Secondary schools and hobby clubs want a two-wheel self-balancing robot car for teaching control. Pupils write the balancing code, push the robot, watch it recover and see it fall when the code is wrong. They should also be able to open the drive with hand tools and follow the motion from motor to wheel.

It is used indoors on dry, hard floors, at room temperature, for a morning at a time. It will be leaned on, dropped on its face and kicked into chair legs. We expect to sell 2,000 a year. This is a middle-priced product: a school buys a class set, so cost matters, but the robot has to last several years.

Schools already own the controller boards and cells below, and charge the cells outside the robot. They also keep the common spare gearmotors and wheels, which must fit.

| Item | Target or limit |
|---|---|
| Width and height, all included | 230 mm each at most |
| Mass with cells | 900 g at most |
| Payload on top | 150 g |
| Top speed, down to a flat battery | 0.6 m/s at least |
| Recovery from a push | 20° of lean |
| Running time | 3 h |
| Clearance over cables on the floor | 15 mm at least |
| Hand leaning on the middle of the top | 100 N down |
| Fall on its front | 100 N, level, at the top's front edge |
| Knock on a wheel | 50 N outward, at the rim |
| Controller | 30-pin ESP32 board, two rows of 15 pins, 2.54 mm pitch, rows 25.4 mm apart |
| Cells | 18650, 18.4 × 65 mm |
| Spare gearmotors | 37 mm face, six M3 on a 31 mm circle; boss 12 × 6.5 mm and 6 mm D-shaft, both 7 mm off centre |
| Spare wheels | 12 mm hexagon, M4 end screw |

The designer's answer:

**What balancing asks of the wheels**

To hold a 20° lean without falling further, the robot must accelerate at g × tan 20°. With payload it weighs 0.92 kg, so on 34.5 mm wheels that takes 0.92 × 9.81 × 0.364 × 0.0345 = 0.113 N m for both wheels together. The floor must offer a friction coefficient of 0.36, which rubber gives on a dry floor.

The worst case is a nearly flat battery while the robot is already rolling. Two cells in series give 7.4 V, and I cut the power when either falls to 3.1 V, so the pack never works below 6.2 V. With duty held to 70%, the motors then see 4.3 V.

**Motor and ratio**

I take a 6 V brushed motor of 33 mm diameter: 5,000 rpm, 0.014 N m at stall. Through 18.75:1, at 78% efficiency, each wheel gets 0.20 N m at stall and 0.08 N m steadily, and turns at 265 rpm unloaded. At 4.3 V the pair gives 0.29 N m at standstill and 0.145 N m at half speed, against the 0.113 N m needed before the motors' own inertia. Top speed is then 0.69 m/s before rolling losses.

A ratio of 30 would drop that speed to 0.43 m/s. A ratio of 6 would give only 0.093 N m, even at standstill. Both fail.

**Three small stages in a 37 mm box**

Two equal stages would need a first wheel of about 43 teeth at module 0.5. Meshed with a 10-tooth pinion, its rim would reach 24 mm from the motor's axis, and the housing's inside radius is about 17 mm. Three stages fit: 25/10, 30/12 and 36/12.

The pinions have few teeth, so they are shifted out by 0.4 and the wheels in by 0.4; centre distances stay standard. Two identical hardened pinions carry the first and second gears and run on fixed 2 mm pins. At stall the last mesh carries 0.2 / 0.009 = 22 N, or about 37 MPa at the tooth root (22 / (4 × 0.5 × 0.3)).

A bought gearmotor would be cheaper. I make the gearbox because pupils are to open it: once wheel, coupler and bracket are off, three M2 screws release the housing. The bracket and shaft keep the common sizes, so a spare's face and boss still fit.

**Two drives end to end, shafts low**

The drives lie on one line, back to back. Each takes 96 mm from encoder magnet to outer tyre face, and 9 mm between the magnets brings the width to 201 mm. Setting the motors one behind the other would be narrower but needs a belt to at least one wheel, and the width limit doesn't ask for it.

The gearbox's output is 7 mm off centre. With it below the motor, the round end of the bracket clears the floor by 21.5 mm. Turned over, the clearance would be 7.5 mm and the robot would catch on cables.

**Cells below, electronics above**

On a single deck, cell holder and carrier board end to end take about 150 mm, so the deck would reach over the tyres, only 0.5 mm above them. Side by side they take 92 mm fore and aft, so they would stand 11.5 mm ahead of the tyres and meet the floor first in a fall. Two decks, 60 mm deep, avoid both.

The standoffs are 40 mm long. A cell must rise over the 17.8 mm side of its holder before it slides out, which needs 17.8 + 18.4 = 36.2 mm.

The decks are 4 mm acetal, laser-cut; at 2,000 a year that saves a moulding tool. Two windows in the upper deck clear the carrier's pins, and the bar between them takes its screws. A tab reaches 42 mm forward to take a fall. Two motor leads, a battery lead and the lead from between the cells bow up to about 39 mm forward, so with a tab that ended just past the tyres they could meet the floor first.

**Brackets, shafts and wheels under a knock**

A 50 N knock at the lowest point of the rim acts 60 mm below the bracket's foot. At the first row of bolt holes that gives 50 × 60 / 12.4 mm³ = 240 MPa. S355 sheet of 1.5 mm takes it; 1 mm would see about 540 MPa. The brackets are laser-cut and bent.

The same knock bends the output shaft with 50 × 26 = 1,300 N mm, or about 70 MPa at the flat of the 6 mm stainless steel shaft. The front bush's flange takes the thrust. Under a leaning hand each wheel carries 55 N, and the front bush sees 127 N over 6 × 10 mm, or 2.1 MPa.

Housing and base are zinc die castings: 4,000 of each a year pay for tools that form the posts, boss and spigot in one shot. Draft is 0.7° on the housing's outer wall and 1.5° elsewhere; only holes, seats and threads are machined. Shafts and brass couplers are turned, gears hobbed. The rims are moulded in ABS, with slides for the tyre's seat, and the natural rubber tyres are stretched over them on a foam ring.

**Sensing, power and leads**

A 22-pole magnet on each motor's rear shaft gives 11 × 4 × 18.75 = 825 edges per wheel turn, or 0.26 mm of travel each. An inertial sensor beside the controller gives the lean. The carrier board is to hold a reversed-cell guard, the low-battery cut-off and a MOSFET bridge for each motor; these small parts aren't modelled. With full cells and 70% duty, both motors stalled draw about 1.9 A from the battery.

A weak cell can sink too far while the pack still shows 6.2 V, and a damaged cell can catch fire. The cut-off therefore watches each cell, and switches off controller and drives when either falls to 3.1 V. For this a lead from between the cells climbs through its own slot at the right end of the upper deck. That lead and the positive one each start at a 3 A resettable fuse on the cell holder, which is bought with both fuses on; a fuse on the carrier board would leave the leads themselves unprotected.

Six leads from each motor climb through slots in both decks, the left harness in front and the right one behind. None crosses a moving joint. Motors, cells, holder, bushes, pins, standoffs and plug-in boards are bought.

**Building it and getting back in**

Pins and rear bush go into the base, which is screwed to the motor. Motor pinion and encoder magnet go on while the other end of the shaft can be backed. Gears, shaft and housing follow, then the bracket. Both drives are bolted under the lower deck, then come holder, upper deck, boards and wheels. The cells go in last, between the decks.

A wheel comes off with one screw. Changing a gearmotor takes longer: the shaft has to draw 22 mm inward and there are only 9 mm between the drives, so the bracket must come off too, and two of its four bolts lie under the cell holder.

**Check against the brief**

- Width: met, 201 mm over the tyres, about 206 mm with the antenna as set, of 230 mm.
- Height: met without the cover, about 207 mm to the antenna's tip, of 230 mm.
- Mass: met by estimate without the cover and rear guard, 770 g of 900 g (wheels and shafts 115, drives 375, decks 80, cells 110, boards and leads 90); to be weighed with both.
- Payload of 150 g: missed, and to be tested once it has a place. The drive torque should allow it, but the boards cover most of the upper deck and nothing there holds a load. The cover described under the leaning hand must have slots for a strap.
- Speed: to be tested. It is 0.69 m/s at cut-off before rolling losses, but at 0.6 m/s only about 0.04 N m is left for balancing; more duty, as below, would raise both.
- 20° recovery: not shown. If the cover and rear guard take all of the 130 g left, the robot needs 1.05 × 9.81 × 0.364 × 0.0345 = 0.129 N m, and spinning up both 20 g rotors through 18.75:1 takes about 0.1 N m more. That is within the 0.29 N m at standstill, but over the 0.145 N m at half speed. Duty must rise as the pack sags, to keep 6 V on the motors; torque and control are then to be worked out and tested.
- 3 h: 4 W × 3 h / 7.4 V = 1.6 Ah, so cells of 2 Ah or more. The 4 W is an estimate, to be tested.
- Floor clearance: met, 21.5 mm upright and 21 mm at 20° of lean, against 15 mm.
- Leaning hand: missed, because nothing covers the boards and a palm lands on the plugs and the controller first. A cover on posts over the four standoffs, set back behind the tab and leaving the power switch in reach, must take the load; it is to be worked out within 230 mm of height and the 130 g left for it and the rear guard, with the leads rerouted round its two left posts, then tested. The deck itself holds a palm's load: at mid-length, 100 × 95 / 4 over 51 mm³ gives 47 MPa, against about 65 MPa for acetal. Missed if all of it lands on the 5 mm strip behind the tab: 100 × 70 / 8 over 13.3 mm³ is 66 MPa, so the cover must shield that strip.
- Fall on the front: standoffs and tab hold by calculation; their screws clamp acetal, which creeps, so the joints are to be tested. Each standoff sees 25 × 40 / 2 = 500 N mm, or 53 MPa; the tab's outer limb, 10 mm deep, sees about 3 MPa. The front strip that carries the tab, 6 mm deep, governs: 100 × 70 / 8 over 24 mm³ is 36 MPa, of acetal's 65.
- Knock: met in bracket (240 of 355 MPa) and shaft (70 of about 200 MPa). The worst spoke reaches about 30 MPa by estimate, close enough to ABS's 40 MPa to need a test.
- Controller, cells, spare gearmotors and wheels: met at the sizes given; a spare gearmotor must end within 59 mm behind its face, or it reaches into the other drive's half. The brief gives no length for it or its shaft, so the buyer must be asked.
- Cost: not costed. The home-made gearbox is the largest risk, and must be priced against a bought one before release.
- Several years' use: not shown; wear of brushes, gears and bushes must be worked out for a school's hours, then tested.
- Opening the drive: met with hex keys, a cross-head screwdriver and a 5.5 mm spanner; to follow the gears, steady the output shaft by hand.

Weak spots: gear and pin play leaves about 1.7° of dead travel, or 1 mm at the floor, which the code must live with; the balancing test must show that it can. Nothing like the tab guards the back, though wrong code drops the robot that way too; a rear tab or bumper must be added. The 0.03 mm press fit of the small gears yields the steel round their bores, so its grip needs a test.

Two gaps I don't accept: the model below doesn't have the cover or the rear guard yet, and can't be released until both are in.

design.py (build123d, millimetres) builds the pieces and their assembly, and ends with product, the parts list, where each made piece names the folder of its shop programs. Its other words: bodies: what moves as one, the first standing still; joins: how the copies of a body hold; joints: a tree, each at 0 in the pose drawn; couples: gears, screws, belts and cables; rolls: how it runs on the floor; cables: drawn only; order: each copy with the way it comes from, and how far; show: about six seconds of the product at work; along: threaded on before the wire is fixed; carries: the load of its use; yearly: how many are made in a year; spec: the ratings, loads, sizes and flows of such a product; drives: what moves each axis; balances: it walks, flies, swims or balances. Part 1 of 3:

FILE: design.py
"""Two-wheel self-balancing robot car: two decks, two 37 mm gearmotors with encoders, two 18650 cells and an ESP32 on a carrier board."""
import math

from build123d import *


UP = (Align.CENTER, Align.CENTER, Align.MIN)
DOWN = (Align.CENTER, Align.CENTER, Align.MAX)
FLIP = Rot(180, 0, 0)


def polar(radius, angle, centre=(0, 0)):
    return centre[0] + radius * math.cos(math.radians(angle)), centre[1] + radius * math.sin(math.radians(angle))


def bearing(a, b):
    """The direction from a to b, in degrees."""
    return math.degrees(math.atan2(b[1] - a[1], b[0] - a[0]))


def corner(a, b, opposite):
    """The angle between the sides a and b of a triangle."""
    return math.degrees(math.acos((a * a + b * b - opposite * opposite) / (2 * a * b)))


def lean(height, angle):
    return height * math.tan(math.radians(angle))


def row(count, pitch, middle=0.0):
    return [middle + (k - (count - 1) / 2) * pitch for k in range(count)]


# Screws: ISO 10642 countersunk (head diameter, key), ISO 7045 pan head and ISO 7380 button head (head diameter, height)
SUNK_HEAD = {2: (4.48, 1.3), 2.5: (5.6, 1.5), 3: (6.72, 2)}
PAN_HEAD = {2: (4, 1.6), 4: (8, 3.1)}
BUTTON_HEAD = {3: (5.7, 1.65)}
CLEAR = {2: 2.2, 2.5: 2.7, 3: 3.4, 4: 4.3}  # clearance holes
M3_NUT_AF, M3_NUT_H = 5.5, 2.4

# Tyre; a wheel's z is its axle, outward from its middle plane
TYRE_R, TYRE_W = 34.5, 26.5
TYRE_CROWN = 0.5  # fall of the tread from its middle to the shoulder
SHOULDER_Z, SHOULDER_R, SIDEWALL_R = 10.8, 4.2, 30.5
SIDEWALL_RINGS, RING_W, RING_DEPTH = (27.2, 28.3), 0.6, 0.2  # two fine grooves round the rim
TREAD_DEPTH, TREAD_PITCHES = 1, 24
HOOK_BLOCK = [(-6.3, 5.2), (-6.3, 0.8), (-4.9, -1.8), (1.8, -1.8), (1.8, 1.8), (-2.9, 1.8), (-4.3, 5.9)]  # along the axle, round the tyre
HOOK_SIPE = [(-5.4, 3.6), (-4.6, -0.45), (0.7, -0.45), (0.7, 0.45), (-3.9, 0.45), (-4.6, 3.8)]
SHOULDER_IN, SHOULDER_HALF, SHOULDER_RIB, SHOULDER_TURN = 7.1, 4.05, 1.4, 6
TYRE_INSIDE_R, TYRE_INSIDE_Z = 31.5, 10.3
BEAD_STRETCH = 1  # 4% of stretch, which grips with over three times the stall torque
RECESS_STRETCH, RECESS_LEAD_IN = 0.7, 0.5  # the recess for the rim's lip widens with the bead, so it too is moulded small
INSERT_W, INSERT_BORE_R = 16, 23.5  # the foam is stretched 3% onto the rim

# Rim
LIP_R, LIP_T, LIP_RISE = 26, 1.2, 0.15  # the rise is the draft of the lip's back
BARREL_R, BARREL_BORE_R = 24.3, 22.5
BEAD_RIB_H, BEAD_RIB_W = 1, 1.2
SPOKES, SPOKE_W, SPOKE_FILLET = 12, 2.5, 1.2
HUB_RING_R, HUB_RING_Z, SCREW_WELL_R = 7.5, 3, 4.5
SPOKE_KNEE_R, SPOKE_TOP_Z = 15.5, 11.4  # each spoke runs level from the rim to its knee, then dips to the hub
SPOKE_UNDER_HUB_Z, SPOKE_UNDER_KNEE_R, SPOKE_UNDER_RIM_Z = -2.5, 17.5, 6.5
HUB_R, HUB_T, SOCKET_DEPTH, SOCKET_PLAY = 8.8, 2, 5.5, 0.15
RIM_DRAFT, RIM_FILLET = 1, 0.5

# Frame
AXLE_Z = TYRE_R
WHEEL_X = 87.25
DECK_T, DECK_W, DECK_CORNER = 4, 60, 4
LOWER_L, UPPER_L = 114, 105
STANDOFF_L, STANDOFF_AF = 40, 4.7
STANDOFF_TAPPED = 8
STANDOFF_X, STANDOFF_Y = 47.5, 25
STANDOFFS = [(x, y) for x in (-STANDOFF_X, STANDOFF_X) for y in (-STANDOFF_Y, STANDOFF_Y)]
BOLT_XS, BOLT_Y = (52.5, 27.5), 15
BRACKET_BOLTS = [(side * x, y) for side in (-1, 1) for x in BOLT_XS for y in (-BOLT_Y, BOLT_Y)]
HARNESS_SLOT_X, HARNESS_SLOT_Y, HARNESS_SLOT_L, HARNESS_SLOT_W = 33, 24, 18, 4
HARNESS_SLOTS = [(x, y) for x in (-HARNESS_SLOT_X, HARNESS_SLOT_X) for y in (-HARNESS_SLOT_Y, HARNESS_SLOT_Y)]  # one beside each standoff
WIRE_SLOT_X, WIRE_SLOT_Y, WIRE_SLOT_L, WIRE_SLOT_W = -47, 9.5, 16, 5
WINDOW_L, WINDOW_W, WINDOW_CORNER, WINDOW_BAR = 70, 20, 3, 8  # two windows take the pins under the carrier; the bar between them takes its screws
TAB_ROOT, TAB_TIP, TAB_OUT = 30, 21, 12  # the tab reaches past the leads that bow forward above it
TAB_SLOT_Y, TAB_SLOT_L, TAB_SLOT_W = -30.5, 17, 3
BRACKET_T, BRACKET_W, BRACKET_FOOT, BRACKET_BEND_R = 1.5, 40, 40.5, 1.5
BRACKET_DROP = 28  # from the deck to the motor's axis
BOSS_SLOT_W = 13

# Gearbox; a drive's z is the motor's axis, outward from the gearbox's face, and its y points up
FACE_X = 59
GEARBOX_D, GEARBOX_L = 37, 22
OFFSET = 7  # 37 mm gearmotor face: shaft 7 off centre, boss 12 x 6.5, six M3 on a 31 circle
BOSS_D, BOSS_H, FACE_CIRCLE = 12, 6.5, 31
OUTPUT = (0, -OFFSET)
FACE_HOLES = [polar(FACE_CIRCLE / 2, 60 * k) for k in range(6)]
CASE_SCREWS = [polar(14.7, 90 + 120 * k) for k in range(3)]
CASE_SCREW_SINK, CASE_BOSS_D, CASE_BOSS_Z = 0.2, 4.2, -15.5
FRONT_T, MOUTH_WALL = 3, 1.2
OUTER_DRAFT, INNER_DRAFT, CAST_FILLET = 0.7, 1.5, 0.4
BASE_T, FLANGE_T, SPIGOT_PLAY = 3.2, 1, 0.06
LEAD_IN = 0.3  # at the mouth of each seat and bore
# Flanged sintered bushes, sold oversize (r7) for H7 seats; each is pressed in from the gears' side, up to its flange
FRONT_BUSH_D, FRONT_BUSH_L, FRONT_FLANGE_D, FRONT_OVERSIZE = 8, 10, 10, 0.03
REAR_BUSH_D, REAR_BUSH_L, REAR_FLANGE_D, REAR_OVERSIZE = 5, 4, 7, 0.02
BUSH_FLANGE_T = 1
SHIM_D, SHIM_T = 12, 0.5  # DIN 988
PIN_D, PIN_L, PIN_SEAT_Z = 2, 20, -1.2
PIN_PRESS_D, PIN_RUN_D, PIN_SEAT_D = 1.98, 2.07, 2.05  # the running bore closes a little when its gear is pressed on
POST_D, BASE_FLOAT, HOUSING_FLOAT = 4.4, 0.1, 0.25  # a gear floats this far from each post
END_PLAY = 0.25  # of the output shaft at each flange; the parts between them scatter by 0.4 in all

# Gears: 25/10 x 30/12 x 36/12 = 18.75, which gives 265 rpm from the motor's 5,000
MODULE, PRESSURE_ANGLE, SHIFT = 0.5, 20, 0.4  # pinions are shifted out and wheels in
BACKLASH = 0.02  # off each gear's teeth; with the play of pins and journals the wheel has about 1.7 degrees of dead travel
MOTOR_TEETH, STAGE_TEETH, FIRST_TEETH, SECOND_TEETH, OUTPUT_TEETH = 10, 12, 25, 30, 36
FIRST_SPAN = MODULE * (MOTOR_TEETH + FIRST_TEETH) / 2
SECOND_SPAN = MODULE * (STAGE_TEETH + SECOND_TEETH) / 2
THIRD_SPAN = MODULE * (STAGE_TEETH + OUTPUT_TEETH) / 2
SECOND_R = 6.2  # the second pin from the motor's axis
SECOND_ANGLE = corner(OFFSET, SECOND_R, THIRD_SPAN) - 90
SECOND_PIN = polar(SECOND_R, SECOND_ANGLE)
FIRST_PIN = polar(FIRST_SPAN, SECOND_ANGLE + corner(SECOND_R, FIRST_SPAN, SECOND_SPAN))
PINION_Z, FIRST_Z, SECOND_Z = -17.6, -16.8, -12.6  # each gear's inner face
PINION_W, GEAR_W, STAGE_W, OUTPUT_W = 4.5, 3, 5.3, 4
OUTPUT_Z = -FRONT_T - BUSH_FLANGE_T - END_PLAY - SHIM_T - OUTPUT_W
STAGE_L = GEAR_W + STAGE_W  # the first and the second gear are each pressed on the spigot of a stage pinion
SPIGOT_D, SPIGOT_PRESS = 4.5, 0.03

# Output shaft and coupler
SHAFT_D, SHAFT_END, FLAT_L, OVER_FLAT = 6, 22, 12, 5.4  # 6 mm D shaft
JOURNAL_PLAY = 0.04
GEAR_BORE, GEAR_PRESS = 6.5, 0.05
COLLAR_D, COLLAR_L, NECK_D, TAIL_D = 7.5, 1.5, 5, 3
TAIL_Z, TAIL_L = BASE_T - GEARBOX_L + BUSH_FLANGE_T + END_PLAY, 3.5
COUPLER_Z, COUPLER_L, COUPLER_D, COUPLER_ROUND_L = 9, 18, 11.5, 10.5
COUPLER_AF = 12  # 12 mm wheel hexagon
COUPLER_BORE_L, COUPLER_PILOT_D, COUPLER_PILOT_L = 13, 5.8, 13.5
SET_SCREW_Z, SET_SCREW_L = 6, 4
SOCKET_FLOOR_Z = FACE_X + COUPLER_Z + COUPLER_L - WHEEL_X
WHEEL_TURNS = (53, 143)  # where the left and the right set screw point

# 520 motor, bought as a unit
CAN_D, CAN_L, CAP_L = 33, 19.3, 3.1
CAN_WALL, CAP_WALL, MOTOR_BOSS_D, MOTOR_BOSS_H, MOTOR_SHAFT_D = 1, 1.5, 6.5, 2, 2
MOTOR_SCREWS, MOTOR_THREAD_L = [polar(8.5, angle) for angle in (170, -10)], 3
MOTOR_BUSH_D, MOTOR_BUSH_L, ROTOR_PLAY = 4.5, 2.5, 0.15
CAN_END_Z = -GEARBOX_L - CAN_L
CAP_END_Z = CAN_END_Z - CAP_L
CAP_KEYS = [(0, 2.6, 2.7), (60, 1, 1.3), (120, 1, 1.3), (240, 1, 1.3), (300, 1, 1.3)]  # angle, width, length
ROTOR_D, ROTOR_Z, ROTOR_L, POLES, AIR_GAP = 23, -36.5, 9, 3, 0.4
POLE_W, SHOE_T, SLOT_W, COIL_T, COIL_FROM, COIL_L = 3.4, 1.7, 2.4, 1.8, 4, 4.8
FIELD_Z, FIELD_L, FIELD_ARC = -38.5, 13, 130
COMMUTATOR_D, COMMUTATOR_Z, COMMUTATOR_L = 5, -42.3, 3.8
BRUSH_W, BRUSH_L, LEAF_T = 2, 3, 0.3
TERMINAL_Y, TERMINAL_W, TERMINAL_T, TERMINAL_END_Z = 12.6, 2, 0.5, -51
SOLDER_D = 2.1  # the cone of solder on each terminal

# Encoder; its board's z points away from the motor. The board lies close on the end cap, so all its parts are surface-mounted
PCB_T = 1.6
ENCODER_D, ENCODER_Z = 33, -45
ENCODER_BORE, TERMINAL_HOLE = 4, 2.2
MAGNET_D, MAGNET_L, MAGNET_Z = 13.5, 7, -54.6
MAGNET_GLUE = 0.05  # the brittle ring comes glued on its hub, and is not stretched
MAGNET_HUB_D, MAGNET_FLOOR, MAGNET_GRIP = 6, 1, 3  # a nylon hub grips the shaft's end, and goes on up to its floor with about 45 N
HALL_R, HALL_ANGLES, HALL_PITCH = 8.1, (0, 41), 1.27  # one and a quarter of the magnet's eleven pole pairs apart
HALL_BODY, HALL_LIFT, HALL_LEAD, HALL_FOOT = (1.5, 4, 3), 1.5, 0.4, 2
PH_WAYS, PH_PITCH, PH_BACK_X = 6, 2, -7.6  # JST PH, side entry, surface mount
PH_DEPTH, PH_W, PH_H, PH_BACK_WALL, PH_EAR, PH_LEAD = 6, 15.9, 5.5, 1.2, (1.6, 0.8), (2.6, 0.5, 0.25)
PH_PLUG_W, PH_PLUG_H, PH_GRIP, PH_NOSE_W, PH_NOSE_H, PH_KEY_W, PH_TIGHT = 13.8, 4.5, 2, 12.7, 3.6, 3, 0.04

# Cell holder, bought, for two 18650 cells
HOLDER_L, HOLDER_W, HOLDER_H, HOLDER_WALL, HOLDER_FLOOR = 76, 41, 17.8, 1.3, 1.5
HOLDER_END_H, HOLDER_END_R, CURL_Z, CURL_IN = 19.3, 4.5, 13.5, 1.2  # the ends have round shoulders, and the sides curl in over the cells
FINGER_NOTCH, FINGER_NOTCH_Z, END_NOTCH_L, END_NOTCH_Z = (22, 17), 13.8, 5.5, 15
HOLDER_RIB_W, HOLDER_RIB_H = 8, 2.2
DIVIDER_T, DIVIDER_H, DIVIDER_FROM, DIVIDER_L = 1, 14, 5, 28  # it keeps each cell under its lip
CATCH_Y, CATCH_Z, CATCH_RAMP = 18.1, 15.2, 2.4  # from the divider's edge to the lip is 0.75 less than a cell
CELL_D, CELL_L, CELL_BUTTON_D, CELL_BUTTON_H, CELL_Y = 18.4, 65, 6.6, 1.2, 9.8
CELL_Z = HOLDER_FLOOR + CELL_D / 2
CONTACT_T, STUD_H, RIVET_D, RIVET_HEAD_D = 0.4, 0.8, 2.5, 4.5
CONTACT_X = HOLDER_L / 2 - HOLDER_WALL - CONTACT_T
CELL_PLUS_X = CONTACT_X - STUD_H
FUSE_W, FUSE_L, FUSE_T = 5, 15, 1  # resettable strap fuse, with its tags
SPRING_WIRE, SPRING_TURNS, SPRING_R, SPRING_CONE = 0.7, 3, 5, 18  # 1.5 N/mm
SPRING_FREE_L, SPRING_FITTED_L = 11.5, CONTACT_X + CELL_PLUS_X - CELL_L  # pressed 4.7, each spring gives 7 N, 16 times a cell's weight
THUMB_NUT_D, THUMB_NUT_COLLAR, THUMB_NUT_H, THUMB_NUT_RIM = 11, 6, 7.5, 3.3

# Carrier board and what stands on it, in the board's x and y
CARRIER_L, CARRIER_W, CARRIER_CORNER = 73, 51, 1
CARRIER_SCREW_X, CARRIER_THREAD = 32.5, 2
CARRIER_SCREWS = [(-CARRIER_SCREW_X, 0), (CARRIER_SCREW_X, 0)]
PITCH, PIN_W, PIN_HOLE, PIN_TAIL, PIN_OUT, BAR_H, SOCKET_H = 2.54, 0.64, 1, 3, 6, 2.5, 8.5  # 2.54 mm pin headers
PIN_SOCKET, SLEEVE_W, SLEEVE_H = 0.61, 1.2, 7  # the contact that grips a pin
CONTROLLER_PINS, CONTROLLER_PINS_X, CONTROLLER_ROW_Y = 15, 3.2, 5 * PITCH  # 30-pin ESP32 board
HEADER_PINS, HEADER_X, HEADER_Y = 13, CONTROLLER_PINS_X + PITCH, 8 * PITCH
HEADER_XS = row(HEADER_PINS, PITCH, HEADER_X)
SIGNAL_Y, SUPPLY_Y, GROUND_Y = row(3, PITCH, HEADER_Y)
SENSOR_HOLES, SENSOR_PINS, SENSOR_AT = 8, 4, (33.5, 5)  # the sensor board has pins in its first four holes: supply, ground and I2C
SENSOR_SOCKET_Y = SENSOR_AT[1] + (SENSOR_HOLES - SENSOR_PINS) / 2 * PITCH  # a socket on each side of the carrier's screw; the front one is spare
BLOCK_PITCH, BLOCK_FRONT, BLOCK_BACK, BLOCK_H, BLOCK_KNEE, BLOCK_HOLE = 5, 4, 3.6, 10, 6.4, 1.3  # 5 mm screw terminals
DOVETAIL_Y, DOVETAIL_W, DOVETAIL_OUT = 2.2, 1.2, 0.5  # blocks key into each other side by side
CAGE_W, CAGE_L, CAGE_Z, BLOCK_WIRE_Z = 3.8, 4.8, 1.2, 3.4
BLOCKS = {"battery": (-30.5, -19, -90), "left motor": (-20.6, -20.5, 0), "cell tap": (29, -20.5, 0), "right motor": (-20.6, 20.5, 180)}  # x, y, turn
SWITCH_AT, SWITCH_W, SWITCH_H, SWITCH_STEM_H, SWITCH_GRID = (-31, -7.5), 7, 5, 3.5, (2, 5)  # a USB plug passes its stem
CONTROLLER_X, CONTROLLER_L, CONTROLLER_W, MODULE_T = 1, 52, 28, 1.4
SHIELD_X, SHIELD_L, SHIELD_W, SHIELD_H = 12, 18, 16, 2.4  # the radio's can hangs under the board
USB_L, USB_W, USB_H, USB_CORNER, USB_WALL, USB_OUT = 7.3, 8.94, 3.16, 1.4, 0.3, 0.5  # USB Type-C receptacle, under the board's left end: mouth 8.34 x 2.56
USB_DEPTH, USB_TONGUE, USB_TIGHT = 6.2, (4.45, 6.69, 0.7), 0.02
USB_MOUTH_X = CONTROLLER_X - CONTROLLER_L / 2 - USB_OUT
BUTTON_X, BUTTON_Y, BUTTON_CASE, BUTTON_CAP = -21, 9, (4.5, 3.4, 1.5), (3, 2, 1)
BUTTON_COVER_T, BUTTON_COLLAR, BUTTON_PLAY = 0.2, 0.3, 0.03  # each cap's collar lies under its case's cover
BUTTONS = [(BUTTON_X, -BUTTON_Y), (BUTTON_X, BUTTON_Y)]
REGULATOR_AT, REGULATOR = (-19.5, 1.5), (3.5, 6.5, 1.6)
TANTALUM_AT, TANTALUM, LAMP_AT, LAMP = (-14, -9.5), (1.6, 3.2, 1.8), (-13, 4.5), (0.8, 1.6, 0.7)
CHIP_PART, CHIP_PARTS = (1.6, 0.8, 0.6), [*[(-15.5, y) for y in (7, 8.5, 10)], *[(-12.5, y) for y in (8.5, 10)], *[(-14, y) for y in (-5.5, -4)], (-17, -12.5)]
DISPLAY_X, DISPLAY_L, DISPLAY_W, DISPLAY_H = 7, 30, 11.5, 1.9  # 0.91 inch OLED glass, on its foam tape
DISPLAY_LEDGE_L, DISPLAY_LEDGE_H = 4, 1.4  # its driver lies on a ledge at the left end, under black resin
FILM_TAB_AT, FILM_TAB_L, FILM_TAB_W, FILM_TAB_T = (-5, 2), 8, 7, 0.3  # the pull tab of the film on the glass
SOLDER_CONE_D, SOLDER_CONE_H = 1.8, 1.2
COAX_AT, COAX_SOCKET_D, COAX_D = (24.5, 11.5), 2, 1.13  # U.FL
SENSOR_L, SENSOR_W = 16, 21
JUMPER_H = 14
JUMPERS = [*[(x, -SIGNAL_Y) for x in HEADER_XS[3:7]], *[(x, y) for x in HEADER_XS[:2] for y in (SUPPLY_Y, GROUND_Y)]]
ANTENNA_L, ANTENNA_W, ANTENNA_T, LINER_SLIT = 42, 12, 0.4, 0.2
ANTENNA_ROOT, ANTENNA_SLOPE, ANTENNA_TURN, ANTENNA_LEAN = (84.5, 38, 190.5), 17, -43, -31
WIRE_D = 1.3

# Heights
MOTOR_Z = AXLE_Z + OFFSET
LOWER_Z = MOTOR_Z + BRACKET_DROP
LOWER_TOP = LOWER_Z + DECK_T
UPPER_Z = LOWER_TOP + STANDOFF_L
UPPER_TOP = UPPER_Z + DECK_T
CARRIER_TOP = UPPER_TOP + PCB_T
MODULE_Z = CARRIER_TOP + SOCKET_H + BAR_H
MODULE_TOP = MODULE_Z + MODULE_T


def sunk_holes(size, depth, sink=0.0):
    """The room of a countersunk screw whose head lies sink under z = 0."""
    head_r, hole_r = SUNK_HEAD[size][0] / 2 + sink, CLEAR[size] / 2
    with BuildPart() as room:
        Cylinder(hole_r, depth, align=DOWN)
        Cone(hole_r, head_r, head_r - hole_r, align=DOWN)
    return room.part


def turned(points):
    """The solid whose half section has these corners (radius, z)."""
    with BuildPart() as solid:
        with BuildSketch(Plane.XZ):
            Polygon(*points, align=None)
        revolve(axis=Axis.Z)
    return solid.part


def seat(d, depth):
    """The room of a bore that goes down from z = 0, with its lead-in."""
    return turned([(0, 0), (d / 2 + LEAD_IN, 0), (d / 2, -LEAD_IN), (d / 2, -depth), (0, -depth)])


def drafted(d, z0, z1, draft):
    """A round boss of diameter d at z0 that narrows toward z1."""
    return turned([(0, z0), (d / 2, z0), (d / 2 - lean(abs(z1 - z0), draft), z1), (0, z1)])


# ---------------------------------------------------------------- frame
def lower_deck_outline():
    with BuildSketch() as outline:
        RectangleRounded(LOWER_L, DECK_W, DECK_CORNER)
        with Locations(*HARNESS_SLOTS):
            SlotOverall(HARNESS_SLOT_L, HARNESS_SLOT_W, mode=Mode.SUBTRACT)
        with Locations((0, 0), *STANDOFFS, *BRACKET_BOLTS):
            Circle(CLEAR[3] / 2, mode=Mode.SUBTRACT)
    return outline.sketch


def make_lower_deck():
    with BuildPart() as deck:
        extrude(lower_deck_outline(), amount=DECK_T)
        with Locations(*[(x, y, DECK_T) for x, y in BRACKET_BOLTS], *[Location((x, y, 0), (180, 0, 0)) for x, y in STANDOFFS]):
            add(sunk_holes(3, DECK_T), mode=Mode.SUBTRACT)
    return deck.part


def upper_deck_outline():
    with BuildSketch() as outline:
        RectangleRounded(UPPER_L, DECK_W, DECK_CORNER)
        edge = -DECK_W / 2
        Polygon((-TAB_ROOT / 2, edge), (-TAB_TIP / 2, edge - TAB_OUT), (TAB_TIP / 2, edge - TAB_OUT), (TAB_ROOT / 2, edge), align=None)
        fillet([v for v in outline.vertices() if abs(v.X) < TAB_ROOT], DECK_CORNER / 2)
        with GridLocations(1, WINDOW_W + WINDOW_BAR, 1, 2):
            RectangleRounded(WINDOW_L, WINDOW_W, WINDOW_CORNER, mode=Mode.SUBTRACT)
        with Locations((0, TAB_SLOT_Y)):
            SlotOverall(TAB_SLOT_L, TAB_SLOT_W, mode=Mode.SUBTRACT)
        with Locations((WIRE_SLOT_X, -WIRE_SLOT_Y), (WIRE_SLOT_X, WIRE_SLOT_Y), (-WIRE_SLOT_X, -WIRE_SLOT_Y)):
            SlotOverall(WIRE_SLOT_L, WIRE_SLOT_W, rotation=90, mode=Mode.SUBTRACT)
        with Locations(*STANDOFFS):
            Circle(CLEAR[3] / 2, mode=Mode.SUBTRACT)
    return outline.sketch


def make_upper_deck():
    with BuildPart() as deck:
        extrude(upper_deck_outline(), amount=DECK_T)
        with Locations(*[(x, y, DECK_T) for x, y in STANDOFFS]):
            add(sunk_holes(3, DECK_T), mode=Mode.SUBTRACT)
        with Locations(*CARRIER_SCREWS):
            Cylinder(CARRIER_THREAD / 2, DECK_T, align=UP, mode=Mode.SUBTRACT)  # M2
    return deck.part


def bracket_leg(top):
    """The leg that carries the gearbox, up to y = top."""
    with BuildSketch() as leg:
        Circle(BRACKET_W / 2)
        Rectangle(BRACKET_W, top, align=(Align.CENTER, Align.MIN))
        SlotCenterToCenter(2 * OFFSET, BOSS_SLOT_W, rotation=90, mode=Mode.SUBTRACT)
        with Locations(*FACE_HOLES):
            Circle(CLEAR[3] / 2, mode=Mode.SUBTRACT)
    return leg.sketch


def bracket_foot(length):
    """The flat of the foot, from the end of the bend at y = 0."""
    with BuildSketch() as foot:
        Rectangle(BRACKET_W, length, align=(Align.CENTER, Align.MIN))
        fillet(foot.vertices().group_by(Axis.Y)[-1], 2)
        with Locations(*[(y, FACE_X - BRACKET_BEND_R - x) for x in BOLT_XS for y in (-BOLT_Y, BOLT_Y)]):
            Circle(CLEAR[3] / 2, mode=Mode.SUBTRACT)
    return foot.sketch


def make_bracket():
    outside = BRACKET_BEND_R + BRACKET_T
    with BuildPart() as bracket:
        extrude(bracket_leg(BRACKET_DROP - outside), amount=BRACKET_T)
        with BuildSketch(Plane.YZ):  # the bend
            with Locations((BRACKET_DROP - outside, -BRACKET_BEND_R)):
                Circle(outside)
                Circle(BRACKET_BEND_R, mode=Mode.SUBTRACT)
                Rectangle(outside, outside, align=(Align.MIN, Align.MIN), mode=Mode.INTERSECT)
        extrude(amount=BRACKET_W / 2, both=True)
        foot_plane = Plane((0, BRACKET_DROP - BRACKET_T, -BRACKET_BEND_R), x_dir=(1, 0, 0), z_dir=(0, 1, 0))
        extrude(foot_plane * bracket_foot(BRACKET_FOOT - outside), amount=BRACKET_T)
    return bracket.part


def make_standoff():
    with BuildPart() as standoff:
        with BuildSketch():
            RegularPolygon(STANDOFF_AF / 2, 6, major_radius=False)
        extrude(amount=STANDOFF_L)
        with Locations((0, 0, 0), (0, 0, STANDOFF_L)):
            Cylinder(3 / 2, 2 * STANDOFF_TAPPED, mode=Mode.SUBTRACT)  # M3
    return standoff.part


# ---------------------------------------------------------------- wheel
def carcass_section():
    """The tyre without its tread: a shell with a bead on each side."""
    top, side, bead_r, bead_z = TYRE_R - TREAD_DEPTH, TYRE_W / 2, BARREL_R - BEAD_STRETCH, TYRE_W / 2 - LIP_T
    shoulder, wall, recess_r = (top - TYRE_CROWN, SHOULDER_Z - TREAD_DEPTH), (SIDEWALL_R - TREAD_DEPTH, side), LIP_R - RECESS_STRETCH
    rings = [corner for r in reversed(SIDEWALL_RINGS) for corner in ((r + RING_W / 2, side), (r, side - RING_DEPTH), (r - RING_W / 2, side))]
    with BuildSketch(Plane.XZ) as section:
        with BuildLine():
            ThreePointArc((shoulder[0], -shoulder[1]), (top, 0), shoulder)
            RadiusArc(shoulder, wall, -SHOULDER_R)
            Polyline(wall, *rings, (LIP_R, side), (recess_r, side - RECESS_LEAD_IN), (recess_r, bead_z + LIP_RISE), (BARREL_R, bead_z), (bead_r, bead_z), (bead_r, TYRE_INSIDE_Z),
                     (TYRE_INSIDE_R - 2, TYRE_INSIDE_Z))
            RadiusArc((TYRE_INSIDE_R - 2, TYRE_INSIDE_Z), (TYRE_INSIDE_R, TYRE_INSIDE_Z - 2), 2)
            Line((TYRE_INSIDE_R, TYRE_INSIDE_Z - 2), (TYRE_INSIDE_R, 2 - TYRE_INSIDE_Z))
            mirror([e for e in edges() if e.center().Y > 1], about=Plane.XZ)
        make_face()
    return section.sketch


def tread_section():
    """The band that the blocks are cut from; it reaches into the carcass."""
    shoulder, wall = (TYRE_R - TYRE_CROWN, SHOULDER_Z), (SIDEWALL_R + 0.5, TYRE_W / 2 - 0.25)
    with BuildSketch(Plane.XZ) as section:
        with BuildLine():
            ThreePointArc((shoulder[0], -shoulder[1]), (TYRE_R, 0), shoulder)
            RadiusArc(shoulder, wall, -SHOULDER_R)
            Polyline(wall, (wall[0] - 1.5, wall[1] - 0.5), (TYRE_INSIDE_R + 0.8, SHOULDER_Z - 1))
            Line((TYRE_INSIDE_R + 0.8, SHOULDER_Z - 1), (TYRE_INSIDE_R + 0.8, 1 - SHOULDER_Z))
            mirror([e for e in edges() if e.center().Y > 1], about=Plane.XZ)
        make_face()
    return section.sketch


def shoulder_outline(inset):
    """A shoulder block of the tread, inset from its edge; it runs out over the side."""
    inner, half, bevel = -SHOULDER_IN - inset, SHOULDER_HALF - inset, 1.7 - 0.4 * inset
    return [(-TYRE_W, -half), (inner - bevel, -half), (inner, bevel - half), (inner, half - bevel), (inner - bevel, half), (-TYRE_W, half)]


def tread_pitch():
    """The blocks of one pitch: a hook with its sipe and a shoulder block, then the same turned half round."""
    tangent = Plane((SIDEWALL_R - 3 * TREAD_DEPTH, 0, 0), x_dir=(0, 0, -1), z_dir=(1, 0, 0))
    with BuildSketch(tangent) as hook:
        Polygon(*HOOK_BLOCK, align=None)
        Polygon(*HOOK_SIPE, align=None, mode=Mode.SUBTRACT)
    with BuildSketch(Rot(0, 0, SHOULDER_TURN) * tangent.location) as shoulder:
        Polygon(*shoulder_outline(0), align=None)
        Polygon(*shoulder_outline(SHOULDER_RIB), align=None, mode=Mode.SUBTRACT)
        Polygon(*shoulder_outline(2 * SHOULDER_RIB), align=None)
    with BuildPart() as half:
        extrude(hook.sketch, amount=TYRE_R - LIP_R)
        extrude(shoulder.sketch, amount=TYRE_R - LIP_R)
        revolve(tread_section(), Axis.Z, mode=Mode.INTERSECT)
    return [*half.solids(), *(Rot(0, 0, 180 / TREAD_PITCHES) * Rot(180, 0, 0) * block for block in half.solids())]


def make_tyre():
    with BuildPart() as tyre:
        revolve(carcass_section(), Axis.Z)
        add([block.rotate(Axis.Z, 360 / TREAD_PITCHES * k, transform=True) for block in tread_pitch() for k in range(TREAD_PITCHES)])
    return tyre.part


def make_tyre_insert():
    with BuildPart() as insert:
        Cylinder(TYRE_INSIDE_R, INSERT_W)
        Cylinder(INSERT_BORE_R, INSERT_W, mode=Mode.SUBTRACT)
    return insert.part


def barrel_outside():
    """The rim's outside from its middle to one face: the rib that keeps the bead, the bead's seat and the lip."""
    side, rib = TYRE_W / 2, TYRE_INSIDE_Z - 0.1
    return [(BARREL_R, rib - BEAD_RIB_W - 0.2), (BARREL_R + BEAD_RIB_H, rib - BEAD_RIB_W), (BARREL_R + BEAD_RIB_H, rib - 0.1), (BARREL_R, rib),
            (BARREL_R, side - LIP_T), (LIP_R, side - LIP_T + LIP_RISE), (LIP_R, side - 0.3), (LIP_R - 0.3, side)]


SPOKE_UNDERSIDE = [(BARREL_BORE_R, SPOKE_UNDER_RIM_Z), (SPOKE_UNDER_KNEE_R, SPOKE_UNDER_RIM_Z), (HUB_R, SPOKE_UNDER_HUB_Z)]


def make_rim():
    side, hub_face, mouth = TYRE_W / 2, SOCKET_FLOOR_Z + HUB_T, SOCKET_FLOOR_Z - SOCKET_DEPTH
    bore = lambda z: BARREL_BORE_R + lean(abs(z - SPOKE_UNDER_RIM_Z), RIM_DRAFT)
    hub = lambda z: HUB_R - lean(abs(z - SPOKE_UNDER_HUB_Z), RIM_DRAFT)
    inner, outer = HUB_RING_R - 1, BARREL_BORE_R + 0.6
    with BuildPart() as spokes:
        with BuildSketch(Plane.XY.offset(side)) as plan:
            with PolarLocations((inner + outer) / 2, SPOKES):
                Rectangle(outer - inner + 1, SPOKE_W)
            with PolarLocations(outer + 0.6, SPOKES):  # each spoke flares into the barrel
                Rectangle(2, 2.6 * SPOKE_W)
            fillet([v for v in plan.vertices() if abs(math.hypot(v.X, v.Y) - math.hypot(outer - 0.4, SPOKE_W / 2)) < 0.01], SPOKE_FILLET)
        extrude(amount=mouth - side, taper=-0.6)
        with BuildSketch(Plane.XZ):  # their dish
            with BuildLine():
                SagittaArc((SPOKE_KNEE_R, SPOKE_TOP_Z), (HUB_RING_R - 0.3, HUB_RING_Z - 0.4), 0.9)
                Polyline((SPOKE_KNEE_R, SPOKE_TOP_Z), (outer, SPOKE_TOP_Z), (outer, SPOKE_UNDER_RIM_Z), *SPOKE_UNDERSIDE[1:], (HUB_R - 0.8, SPOKE_UNDER_HUB_Z),
                         (HUB_R - 0.8, hub_face - 1), (inner, hub_face - 1), (HUB_RING_R - 0.3, HUB_RING_Z - 0.4))
            make_face()
        revolve(axis=Axis.Z, mode=Mode.INTERSECT)
    with BuildPart() as rim:
        with BuildSketch(Plane.XZ) as barrel:
            outside = barrel_outside()
            Polygon(*[(r, -z) for r, z in reversed(outside)], *outside, (bore(side) + 0.6, side), (bore(side - 0.8), side - 0.8),
                    (BARREL_BORE_R, SPOKE_UNDER_RIM_Z), (bore(0.8 - side), 0.8 - side), (bore(-side) + 0.6, -side), align=None)
            fillet([v for v in barrel.vertices() if abs(v.X - BARREL_R) < 0.01], RIM_FILLET)  # the roots of lips and ribs
        revolve(axis=Axis.Z)
        add(turned([(0, mouth), (hub(mouth), mouth), (HUB_R, SPOKE_UNDER_HUB_Z), (hub(hub_face), hub_face), (HUB_RING_R, hub_face), (HUB_RING_R - 0.2, HUB_RING_Z),
                    (SCREW_WELL_R + 0.3, HUB_RING_Z), (SCREW_WELL_R, hub_face), (0, hub_face)]))
        add(spokes.part)
        add(hexagon_socket(), mode=Mode.SUBTRACT)
        Cylinder(CLEAR[4] / 2, TYRE_W, mode=Mode.SUBTRACT)
    return rim.part


def hexagon_socket():
    mouth, half = SOCKET_FLOOR_Z - SOCKET_DEPTH, (COUPLER_AF + SOCKET_PLAY) / 2
    with BuildPart() as socket:
        for z, wider in ((SOCKET_FLOOR_Z, 0), (mouth + 0.4, lean(SOCKET_DEPTH, RIM_DRAFT / 2)), (mouth, 0.4)):  # with a lead-in
            with BuildSketch(Plane.XY.offset(z)):
                RegularPolygon(half + wider, 6, major_radius=False)
        loft(ruled=True)
    return socket.part


def make_coupler():
    r, across = COUPLER_D / 2, COUPLER_AF / math.sqrt(3)
    with BuildPart() as coupler:
        with BuildSketch():
            RegularPolygon(COUPLER_AF / 2, 6, major_radius=False)
        extrude(amount=COUPLER_L)
        add(turned([(SHAFT_D / 2 + 0.3, 0), (r - 0.4, 0), (r, 0.4), (r, COUPLER_ROUND_L), (across + 1, COUPLER_ROUND_L), (across + 1, COUPLER_L - 2.2), (across - 1.2, COUPLER_L),
                    (2, COUPLER_L), (2, COUPLER_PILOT_L), (COUPLER_PILOT_D / 2, COUPLER_PILOT_L), (COUPLER_PILOT_D / 2, COUPLER_BORE_L),
                    (SHAFT_D / 2, COUPLER_BORE_L), (SHAFT_D / 2, 0.3)]), mode=Mode.INTERSECT)
        with Locations(Location((0, 0, SET_SCREW_Z), (0, 90, 0))):
            Cylinder(4 / 2, COUPLER_D, align=UP, mode=Mode.SUBTRACT)  # M4
    return coupler.part


# ---------------------------------------------------------------- gearbox
MOUTH_Z = FLANGE_T - GEARBOX_L
MOUTH_R = GEARBOX_D / 2 - MOUTH_WALL
BASE_TOP_Z = BASE_T - GEARBOX_L
STAGES = [(FIRST_PIN, FIRST_Z), (SECOND_PIN, SECOND_Z)]
BASE_POSTS = [(pin, z - BASE_FLOAT) for pin, z in STAGES]  # the gears run between these posts' ends
HOUSING_POSTS = [(pin, z + STAGE_L + HOUSING_FLOAT) for pin, z in STAGES]


def housing_blank():
    """The housing as cast, without holes."""
    front_r, floor_r = GEARBOX_D / 2 - lean(-MOUTH_Z, OUTER_DRAFT), MOUTH_R - lean(-MOUTH_Z - FRONT_T, INNER_DRAFT)
    with BuildPart() as housing:
        add(turned([(0, 0), (front_r, 0), (GEARBOX_D / 2, MOUTH_Z), (MOUTH_R + 0.3, MOUTH_Z), (MOUTH_R, MOUTH_Z + 0.3), (floor_r, -FRONT_T), (0, -FRONT_T)]))
        fillet([e for e in housing.edges().filter_by(GeomType.CIRCLE) if e.arc_center.Z > -FRONT_T - 0.1], 0.5)
        with Locations(OUTPUT):
            add(drafted(BOSS_D, 0, BOSS_H, INNER_DRAFT))
        chamfer(housing.edges().group_by(Axis.Z)[-1], 0.5)
        for pin, z in HOUSING_POSTS:
            with Locations(pin):
                add(drafted(POST_D + 0.6, -FRONT_T, z, INNER_DRAFT))
        roots = housing.edges().filter_by(GeomType.CIRCLE).filter_by(lambda e: e.radius < BOSS_D)
        fillet(roots.filter_by_position(Axis.Z, -FRONT_T, 0), CAST_FILLET)
    return housing.part


def make_gearbox_housing():
    with BuildPart() as housing:
        add(housing_blank())
        with Locations(Pos(*OUTPUT, -FRONT_T) * FLIP):
            add(seat(FRONT_BUSH_D, FRONT_T + BOSS_H), mode=Mode.SUBTRACT)  # H7
        with Locations(*FACE_HOLES):
            Cylinder(3 / 2, FRONT_T + 1, align=DOWN, mode=Mode.SUBTRACT)  # M3
        with Locations(*CASE_SCREWS):
            add(sunk_holes(2, FRONT_T, CASE_SCREW_SINK), mode=Mode.SUBTRACT)
        for pin, z in HOUSING_POSTS:
            with Locations(Pos(*pin, z) * FLIP):
                add(seat(PIN_SEAT_D, PIN_SEAT_Z - z), mode=Mode.SUBTRACT)
    return housing.part


def base_blank():
    """The base as cast, without holes."""
    spigot_r = MOUTH_R - SPIGOT_PLAY
    with BuildPart() as base:
        add(turned([(0, -GEARBOX_L), (GEARBOX_D / 2 - 0.4, -GEARBOX_L), (GEARBOX_D / 2, MOUTH_Z - 0.6), (GEARBOX_D / 2, MOUTH_Z), (spigot_r, MOUTH_Z),
                    (spigot_r - lean(BASE_T - FLANGE_T - 0.3, INNER_DRAFT), BASE_TOP_Z - 0.3), (spigot_r - 0.35, BASE_TOP_Z), (0, BASE_TOP_Z)]))
        for pin, z in BASE_POSTS:
            with Locations(pin):
                add(drafted(POST_D, BASE_TOP_Z, z, INNER_DRAFT))
        with Locations(*CASE_SCREWS):
            add(drafted(CASE_BOSS_D, BASE_TOP_Z, CASE_BOSS_Z, INNER_DRAFT))
    return base.part


def make_gearbox_base():
    with BuildPart() as base:
        add(base_blank())
        with Locations(Pos(0, 0, -GEARBOX_L) * FLIP):
            add(seat(MOTOR_BOSS_D + 0.1, BASE_T), mode=Mode.SUBTRACT)
        with Locations((*OUTPUT, BASE_TOP_Z)):
            add(seat(REAR_BUSH_D, BASE_T), mode=Mode.SUBTRACT)  # H7
        for pin, z in BASE_POSTS:
            with Locations((*pin, z)):
                add(seat(PIN_PRESS_D, GEARBOX_L + z), mode=Mode.SUBTRACT)
        with Locations(*CASE_SCREWS):
            Cylinder(2 / 2, GEARBOX_L, align=DOWN, mode=Mode.SUBTRACT)  # M2
        with Locations(*[(x, y, BASE_TOP_Z) for x, y in MOTOR_SCREWS]):
            add(sunk_holes(2.5, BASE_T), mode=Mode.SUBTRACT)
    return base.part


def tip_radius(teeth, shift):
    return MODULE * (teeth / 2 + 1 + shift)


def gear_outline(teeth, shift):
    """Involute teeth with fully rounded roots, the first tooth on +x."""
    angle = math.radians(PRESSURE_ANGLE)
    involute = lambda a: math.tan(a) - a
    base_r, tip_r = MODULE * teeth / 2 * math.cos(angle), tip_radius(teeth, shift)
    half = lambda r: math.degrees((math.pi / 2 + 2 * shift * math.tan(angle) - BACKLASH / MODULE) / teeth + involute(angle) - involute(math.acos(min(base_r / r, 1))))
    radii, pitch = [base_r + (tip_r - base_r) * share for share in (0, 0.1, 0.35, 0.65, 1)], 360 / teeth
    with BuildSketch() as outline:
        with BuildLine():
            for middle in (pitch * k for k in range(teeth)):
                for way in (-1, 1):
                    Spline(*[polar(r, middle + way * half(r)) for r in radii])
                ThreePointArc(*[polar(tip_r, middle + way * half(tip_r)) for way in (-1, 0, 1)])
                ThreePointArc(polar(base_r, middle + half(base_r)), polar(tip_r - 2.25 * MODULE, middle + pitch / 2), polar(base_r, middle + pitch - half(base_r)))
        make_face()
    return outline.sketch


def spur_gear(teeth, shift, width, bore):
    """The bore's lead-in is on the face at z = 0."""
    with BuildPart() as gear:
        extrude(gear_outline(teeth, shift), amount=width)
        Cylinder(bore / 2, width, align=UP, mode=Mode.SUBTRACT)
        Cone(bore / 2 + LEAD_IN, bore / 2, LEAD_IN, align=UP, mode=Mode.SUBTRACT)
    return gear.part


def make_motor_pinion():
    return spur_gear(MOTOR_TEETH, SHIFT, PINION_W, PIN_PRESS_D)


def make_first_gear():
    return spur_gear(FIRST_TEETH, -SHIFT, GEAR_W, SPIGOT_D)


def make_second_gear():
    return spur_gear(SECOND_TEETH, -SHIFT, GEAR_W, SPIGOT_D)


def make_output_gear():
    return spur_gear(OUTPUT_TEETH, -SHIFT, OUTPUT_W, GEAR_BORE)


def make_stage_pinion():
    with BuildPart() as pinion:
        Cylinder((SPIGOT_D + SPIGOT_PRESS) / 2, GEAR_W, align=UP)
        chamfer(pinion.edges().group_by(Axis.Z)[0], LEAD_IN)
        extrude(Pos(0, 0, GEAR_W) * gear_outline(STAGE_TEETH, SHIFT), amount=STAGE_W)
        Cylinder(PIN_RUN_D / 2, STAGE_L, align=UP, mode=Mode.SUBTRACT)
        Cone(PIN_RUN_D / 2 + LEAD_IN, PIN_RUN_D / 2, LEAD_IN, align=UP, mode=Mode.SUBTRACT)
    return pinion.part


def shaft_profile():
    """The output shaft's outline (radius, z) from its tail to its tip."""
    tail, journal, knurl = (TAIL_D - JOURNAL_PLAY) / 2, (SHAFT_D - JOURNAL_PLAY) / 2, (GEAR_BORE + GEAR_PRESS) / 2
    seat_end, collar_end = OUTPUT_Z + OUTPUT_W, OUTPUT_Z - COLLAR_L
    return [(tail - 0.3, TAIL_Z - TAIL_L), (tail, TAIL_Z - TAIL_L + 0.3), (tail, TAIL_Z), (NECK_D / 2, TAIL_Z), (NECK_D / 2, collar_end), (COLLAR_D / 2, collar_end),
            (COLLAR_D / 2, OUTPUT_Z), (knurl, OUTPUT_Z), (knurl, seat_end - 0.6), (journal, seat_end - 0.1), (journal, SHAFT_END - 0.5), (journal - 0.5, SHAFT_END)]


def make_output_shaft():
    with BuildPart() as shaft:
        add(turned([(0, TAIL_Z - TAIL_L), *shaft_profile(), (0, SHAFT_END)]))
        with Locations((OVER_FLAT - SHAFT_D / 2, 0, SHAFT_END)):
            Box(SHAFT_D, SHAFT_D, FLAT_L, align=(Align.MIN, Align.CENTER, Align.MAX), mode=Mode.SUBTRACT)
    return shaft.part


def make_ring(bore, outside, length, edge=0.0):
    """A bush, shim or ring magnet."""
    with BuildPart() as ring:
        Cylinder(outside / 2, length, align=UP)
        if edge:
            chamfer(ring.edges().filter_by(GeomType.CIRCLE), edge)
        Cylinder(bore / 2, length, align=UP, mode=Mode.SUBTRACT)
    return ring.part


def make_flanged_bush(bore, outside, length, flange_d):
    """Its flange lies on z = 0, and its body points down; the length takes in the flange."""
    with BuildPart() as bush:
        Cylinder(outside / 2, length - BUSH_FLANGE_T, align=DOWN)
        chamfer(bush.edges().group_by(Axis.Z)[0], LEAD_IN)
        Cylinder(flange_d / 2, BUSH_FLANGE_T, align=UP)
        with Locations((0, 0, BUSH_FLANGE_T)):
            add(seat(bore, length), mode=Mode.SUBTRACT)
    return bush.part


def make_pin(d, length):
    with BuildPart() as pin:
        Cylinder(d / 2, length, align=UP)
        chamfer(pin.edges().filter_by(GeomType.CIRCLE), 0.2)
    return pin.part


# ---------------------------------------------------------------- the 520 motor's parts
def cap_keys():
    """The end cap's keys, which lie in notches of the can."""
    with BuildPart() as keys:
        for angle, width, length in CAP_KEYS:
            with Locations(Location((*polar(CAN_D / 2, angle), CAN_END_Z), (0, 0, angle))):
                Box(3 * CAN_WALL, width, length, align=UP)
    return keys.part


def make_motor_can():
    with BuildPart() as can:
        with Locations((0, 0, -GEARBOX_L)):
            Cylinder(CAN_D / 2, CAN_L, align=DOWN)
            fillet(can.edges().group_by(Axis.Z)[-1], CAN_WALL)
            Cylinder(MOTOR_BOSS_D / 2, MOTOR_BOSS_H, align=UP)
        with Locations((0, 0, -GEARBOX_L - CAN_WALL)):
            Cylinder(CAN_D / 2 - CAN_WALL, CAN_L, align=DOWN, mode=Mode.SUBTRACT)
        with Locations(*[(x, y, -GEARBOX_L) for x, y in MOTOR_SCREWS]):
            Cylinder(2, MOTOR_THREAD_L, align=DOWN)
            Cylinder(2.5 / 2, MOTOR_THREAD_L, align=DOWN, mode=Mode.SUBTRACT)  # M2.5
        Cylinder(MOTOR_BUSH_D / 2, GEARBOX_L + CAN_L, align=DOWN, mode=Mode.SUBTRACT)
        add(cap_keys(), mode=Mode.SUBTRACT)
    return can.part

def make_motor_end_cap():
    with BuildPart() as cap:
        add(cap_keys())
        add(turned([(CAN_D / 2 - CAN_WALL, CAN_END_Z), (CAN_D / 2, CAN_END_Z), (CAN_D / 2, -GEARBOX_L), (CAN_D / 2 - CAN_WALL, -GEARBOX_L)]), mode=Mode.INTERSECT)
        floor_z, inner_r = CAP_END_Z + CAP_WALL, CAN_D / 2 - CAN_WALL
        add(turned([(MOTOR_BUSH_D / 2, ENCODER_Z), (4, ENCODER_Z), (4, CAP_END_Z), (CAN_D / 2, CAP_END_Z), (CAN_D / 2, CAN_END_Z), (inner_r, CAN_END_Z), (inner_r, CAN_END_Z + 1),
                    (inner_r - 1, CAN_END_Z + 1), (inner_r - 1, floor_z), (MOTOR_BUSH_D / 2, floor_z)]))
        with Locations((0, -TERMINAL_Y, floor_z), (0, TERMINAL_Y, floor_z)):
            Box(TERMINAL_W, TERMINAL_T, CAP_WALL, align=DOWN, mode=Mode.SUBTRACT)
    return cap.part


def make_motor_brush():
    """A terminal, its leaf and the carbon that the leaf presses on the commutator."""
    level, heel = COMMUTATOR_Z + 0.5, COMMUTATOR_D / 2 + BRUSH_L
    with BuildPart() as brush:
        with BuildSketch(Plane.XY.offset(level)):
            Polygon((heel, -BRUSH_W / 2), (heel + LEAF_T, -BRUSH_W / 2), (heel + LEAF_T, BRUSH_W), (TERMINAL_W / 2, TERMINAL_Y), (TERMINAL_W / 2 - LEAF_T, TERMINAL_Y), (heel, BRUSH_W), align=None)
            with Locations((heel, 0)):
                Rectangle(BRUSH_L, BRUSH_W, align=(Align.MAX, Align.CENTER))
        extrude(amount=BRUSH_W)
        with Locations((0, TERMINAL_Y, TERMINAL_END_Z)):
            Box(TERMINAL_W, TERMINAL_T, level + BRUSH_W - TERMINAL_END_Z, align=UP)
        chamfer(brush.edges().filter_by(Axis.Y).group_by(Axis.Z)[0], 0.7)
        with Locations((0, TERMINAL_Y, ENCODER_Z - PCB_T)):
            tip = TERMINAL_END_Z - ENCODER_Z + PCB_T + 0.5
            add(turned([(0, 0), (SOLDER_D / 2, 0), (SOLDER_D / 2, tip / 2), (0.4, tip), (0, tip)]))
    return brush.part


def make_field_magnet():
    with BuildPart() as magnet:
        with BuildSketch(Plane.XZ):
            with Locations((ROTOR_D / 2 + AIR_GAP, FIELD_Z)):
                Rectangle(CAN_D / 2 - CAN_WALL - ROTOR_D / 2 - AIR_GAP, FIELD_L, align=(Align.MIN, Align.MIN))
        revolve(axis=Axis.Z, revolution_arc=FIELD_ARC)
    return magnet.part


def make_rotor():
    """The laminations on their shaft."""
    with BuildPart() as rotor:
        with BuildSketch(Plane.XY.offset(ROTOR_Z)):
            Circle(ROTOR_D / 2)
            Circle(ROTOR_D / 2 - SHOE_T, mode=Mode.SUBTRACT)
            with PolarLocations(ROTOR_D / 2, POLES, 180 / POLES):
                Rectangle(3 * SHOE_T, SLOT_W, mode=Mode.SUBTRACT)
            with PolarLocations((ROTOR_D - SHOE_T) / 4, POLES):
                Rectangle((ROTOR_D - SHOE_T) / 2, POLE_W)
            Circle(COIL_FROM - 1)
        extrude(amount=ROTOR_L)
        with Locations((0, 0, MAGNET_Z + MAGNET_FLOOR)):
            Cylinder(MOTOR_SHAFT_D / 2, PINION_Z + PINION_W - MAGNET_Z - MAGNET_FLOOR, align=UP)
        chamfer(rotor.edges().group_by(Axis.Z)[-1] + rotor.edges().group_by(Axis.Z)[0], 0.3)
        with Locations((0, 0, ROTOR_Z + ROTOR_L)):  # a spacer reaches to the front bush
            Cylinder(MOTOR_SHAFT_D, -GEARBOX_L + MOTOR_BOSS_H - MOTOR_BUSH_L - ROTOR_Z - ROTOR_L - ROTOR_PLAY, align=UP)
    return rotor.part


def make_rotor_winding():
    with BuildPart() as winding:
        with BuildSketch(*[Rot(0, 0, 360 / POLES * k) * Plane.YZ.offset(COIL_FROM).location for k in range(POLES)]):
            with Locations((0, ROTOR_Z + ROTOR_L / 2)):
                RectangleRounded(POLE_W + 2 * COIL_T, ROTOR_L + 2 * COIL_T, COIL_T)
                Rectangle(POLE_W, ROTOR_L, mode=Mode.SUBTRACT)
        extrude(amount=COIL_L)
    return winding.part


def make_commutator():
    with BuildPart() as commutator:
        with BuildSketch(Plane.XY.offset(COMMUTATOR_Z)):
            Circle(COMMUTATOR_D / 2)
            Circle(MOTOR_SHAFT_D / 2, mode=Mode.SUBTRACT)
            with PolarLocations(COMMUTATOR_D / 2, POLES, 90):
                Rectangle(1, 0.3, mode=Mode.SUBTRACT)
        extrude(amount=COMMUTATOR_L)
    return commutator.part


# ---------------------------------------------------------------- encoder
PH_YS, PH_MOUTH_X = row(PH_WAYS, PH_PITCH), PH_BACK_X - PH_DEPTH
MOTOR_TERMINALS = [(0, -TERMINAL_Y), (0, TERMINAL_Y)]


def make_encoder_board():
    with BuildPart() as board:
        with BuildSketch():
            Circle(ENCODER_D / 2)
            Circle(ENCODER_BORE / 2, mode=Mode.SUBTRACT)
            with Locations(*MOTOR_TERMINALS):
                Circle(TERMINAL_HOLE / 2, mode=Mode.SUBTRACT)
        extrude(amount=PCB_T)
    return board.part


def make_magnet_hub():
    """The encoder magnet's hub: a wide mouth leads the shaft to the short land that grips it."""
    land, mouth = MAGNET_FLOOR + MAGNET_GRIP, MOTOR_SHAFT_D + 0.2
    with BuildPart() as hub:
        Cylinder(MAGNET_HUB_D / 2, MAGNET_L, align=UP)
        with Locations((0, 0, MAGNET_L)):
            add(seat(mouth, MAGNET_L - land - LEAD_IN), mode=Mode.SUBTRACT)
        add(turned([(0, MAGNET_FLOOR), (PIN_PRESS_D / 2, MAGNET_FLOOR), (PIN_PRESS_D / 2, land), (mouth / 2, land + LEAD_IN), (0, land + LEAD_IN)]), mode=Mode.SUBTRACT)
    return hub.part


def make_hall_sensor():
    """TO-92S, standing on its leads, which are formed into feet; its face looks toward -x."""
    with BuildPart() as sensor:
        with Locations((0, 0, HALL_LIFT)):
            Box(*HALL_BODY, align=UP)
        chamfer(sensor.edges().filter_by(Axis.Z).group_by(Axis.X)[0], 0.6)
        with GridLocations(1, HALL_PITCH, 1, 3):
            Box(HALL_LEAD, HALL_LEAD, HALL_LIFT, align=UP)
            Box(HALL_FOOT, HALL_LEAD, HALL_LEAD, align=(Align.MIN, Align.CENTER, Align.MIN))
    return sensor.part


def plug_nose(wider=0.0):
    """The part of the plug that enters the socket, with its key."""
    with BuildPart() as nose:
        with Locations((PH_MOUTH_X, 0, PH_H / 2)):
            Box(PH_DEPTH - PH_BACK_WALL, PH_NOSE_W + wider, PH_NOSE_H, align=(Align.MIN, Align.CENTER, Align.CENTER))
            Box(PH_DEPTH - PH_BACK_WALL, PH_KEY_W, PH_H / 2, align=(Align.MIN, Align.CENTER, Align.MIN))
    return nose.part


def make_encoder_socket():
    with BuildPart() as socket:
        with Locations((PH_BACK_X, 0, 0)):
            Box(PH_DEPTH, PH_W, PH_H, align=(Align.MAX, Align.CENTER, Align.MIN))
            with GridLocations(1, PH_W - PH_EAR[1], 1, 2):
                Box(*PH_EAR, PH_H / 2, align=(Align.MIN, Align.CENTER, Align.MIN))
            with GridLocations(1, PH_PITCH, 1, PH_WAYS):  # the leads come down the back and lie on their pads
                Box(*PH_LEAD, align=(Align.MIN, Align.CENTER, Align.MIN))
                Box(PH_LEAD[2], PH_LEAD[1], PH_H / 2, align=(Align.MIN, Align.CENTER, Align.MIN))
        add(plug_nose(), mode=Mode.SUBTRACT)
    return socket.part


def make_encoder_plug():
    with BuildPart() as plug:
        add(plug_nose(PH_TIGHT))
        with Locations((PH_MOUTH_X, 0, PH_H / 2)):
            Box(PH_GRIP, PH_PLUG_W, PH_PLUG_H, align=(Align.MAX, Align.CENTER, Align.CENTER))
        with Locations(*[(PH_MOUTH_X - PH_GRIP, y, PH_H / 2) for y in PH_YS]):  # the wires' mouths
            Box(2 * PH_GRIP, 1.5, 2, mode=Mode.SUBTRACT)
    return plug.part


# ---------------------------------------------------------------- battery
RIVETS = [Location((side * HOLDER_L / 2, y, CELL_Z), (0, side * 90, 0)) for side in (-1, 1) for y in (-CELL_Y, CELL_Y)]


def make_cell_holder():
    half, inner, end = HOLDER_W / 2, HOLDER_W / 2 - HOLDER_WALL, HOLDER_L / 2 - HOLDER_WALL
    with BuildPart() as holder:
        with BuildSketch(Plane.YZ):  # the trough, with a lip over each cell and a lead-in above it
            with BuildLine():
                curl = TangentArc((half, CURL_Z), (half - CURL_IN, HOLDER_H), tangent=(0, 1))
                Polyline(curl @ 1, (CATCH_Y + 0.4, HOLDER_H), (CATCH_Y, CATCH_Z), (inner, CATCH_Z - CATCH_RAMP), (inner, HOLDER_FLOOR), (0, HOLDER_FLOOR), (0, 0), (half, 0), curl @ 0)
            make_face()
            mirror(about=Plane.YZ)
        extrude(amount=end, both=True)
        with BuildSketch(Plane.XZ) as notches:  # room for a finger, and a notch at each end that lets the lips spring
            top, foot = FINGER_NOTCH[0] / 2, FINGER_NOTCH[1] / 2
            Polygon((-top, HOLDER_H), (-foot, FINGER_NOTCH_Z), (foot, FINGER_NOTCH_Z), (top, HOLDER_H), align=None)
            with Locations((END_NOTCH_L / 2 - end, END_NOTCH_Z), (end - END_NOTCH_L / 2, END_NOTCH_Z)):
                Rectangle(END_NOTCH_L, HOLDER_H, align=(Align.CENTER, Align.MIN))
            fillet([v for v in notches.vertices() if v.Y < HOLDER_H - 1 and abs(v.X) < end - 1], 1.5)
        extrude(amount=HOLDER_W, both=True, mode=Mode.SUBTRACT)
        with BuildSketch(Plane.YZ.offset(end), Plane.YZ.offset(-HOLDER_L / 2)) as ends:
            Rectangle(HOLDER_W, HOLDER_END_H, align=(Align.CENTER, Align.MIN))
            fillet(ends.vertices().group_by(Axis.Y)[-1], HOLDER_END_R)
        extrude(amount=HOLDER_WALL)
        fillet(holder.edges().filter_by(Axis.Z).filter_by(lambda e: abs(e.center().X) > end + 1), 0.8)
        Box(2 * end, HOLDER_RIB_W, HOLDER_RIB_H, align=UP)
        with GridLocations(2 * DIVIDER_FROM + DIVIDER_L, 1, 2, 1):  # the divider leaves room for the bolt
            Box(DIVIDER_L, DIVIDER_T, DIVIDER_H, align=UP)
        with Locations((0, 0, HOLDER_RIB_H)):
            add(sunk_holes(3, HOLDER_RIB_H), mode=Mode.SUBTRACT)
        with Locations(*RIVETS):
            Cylinder(RIVET_D / 2, HOLDER_WALL, align=DOWN, mode=Mode.SUBTRACT)
    return holder.part
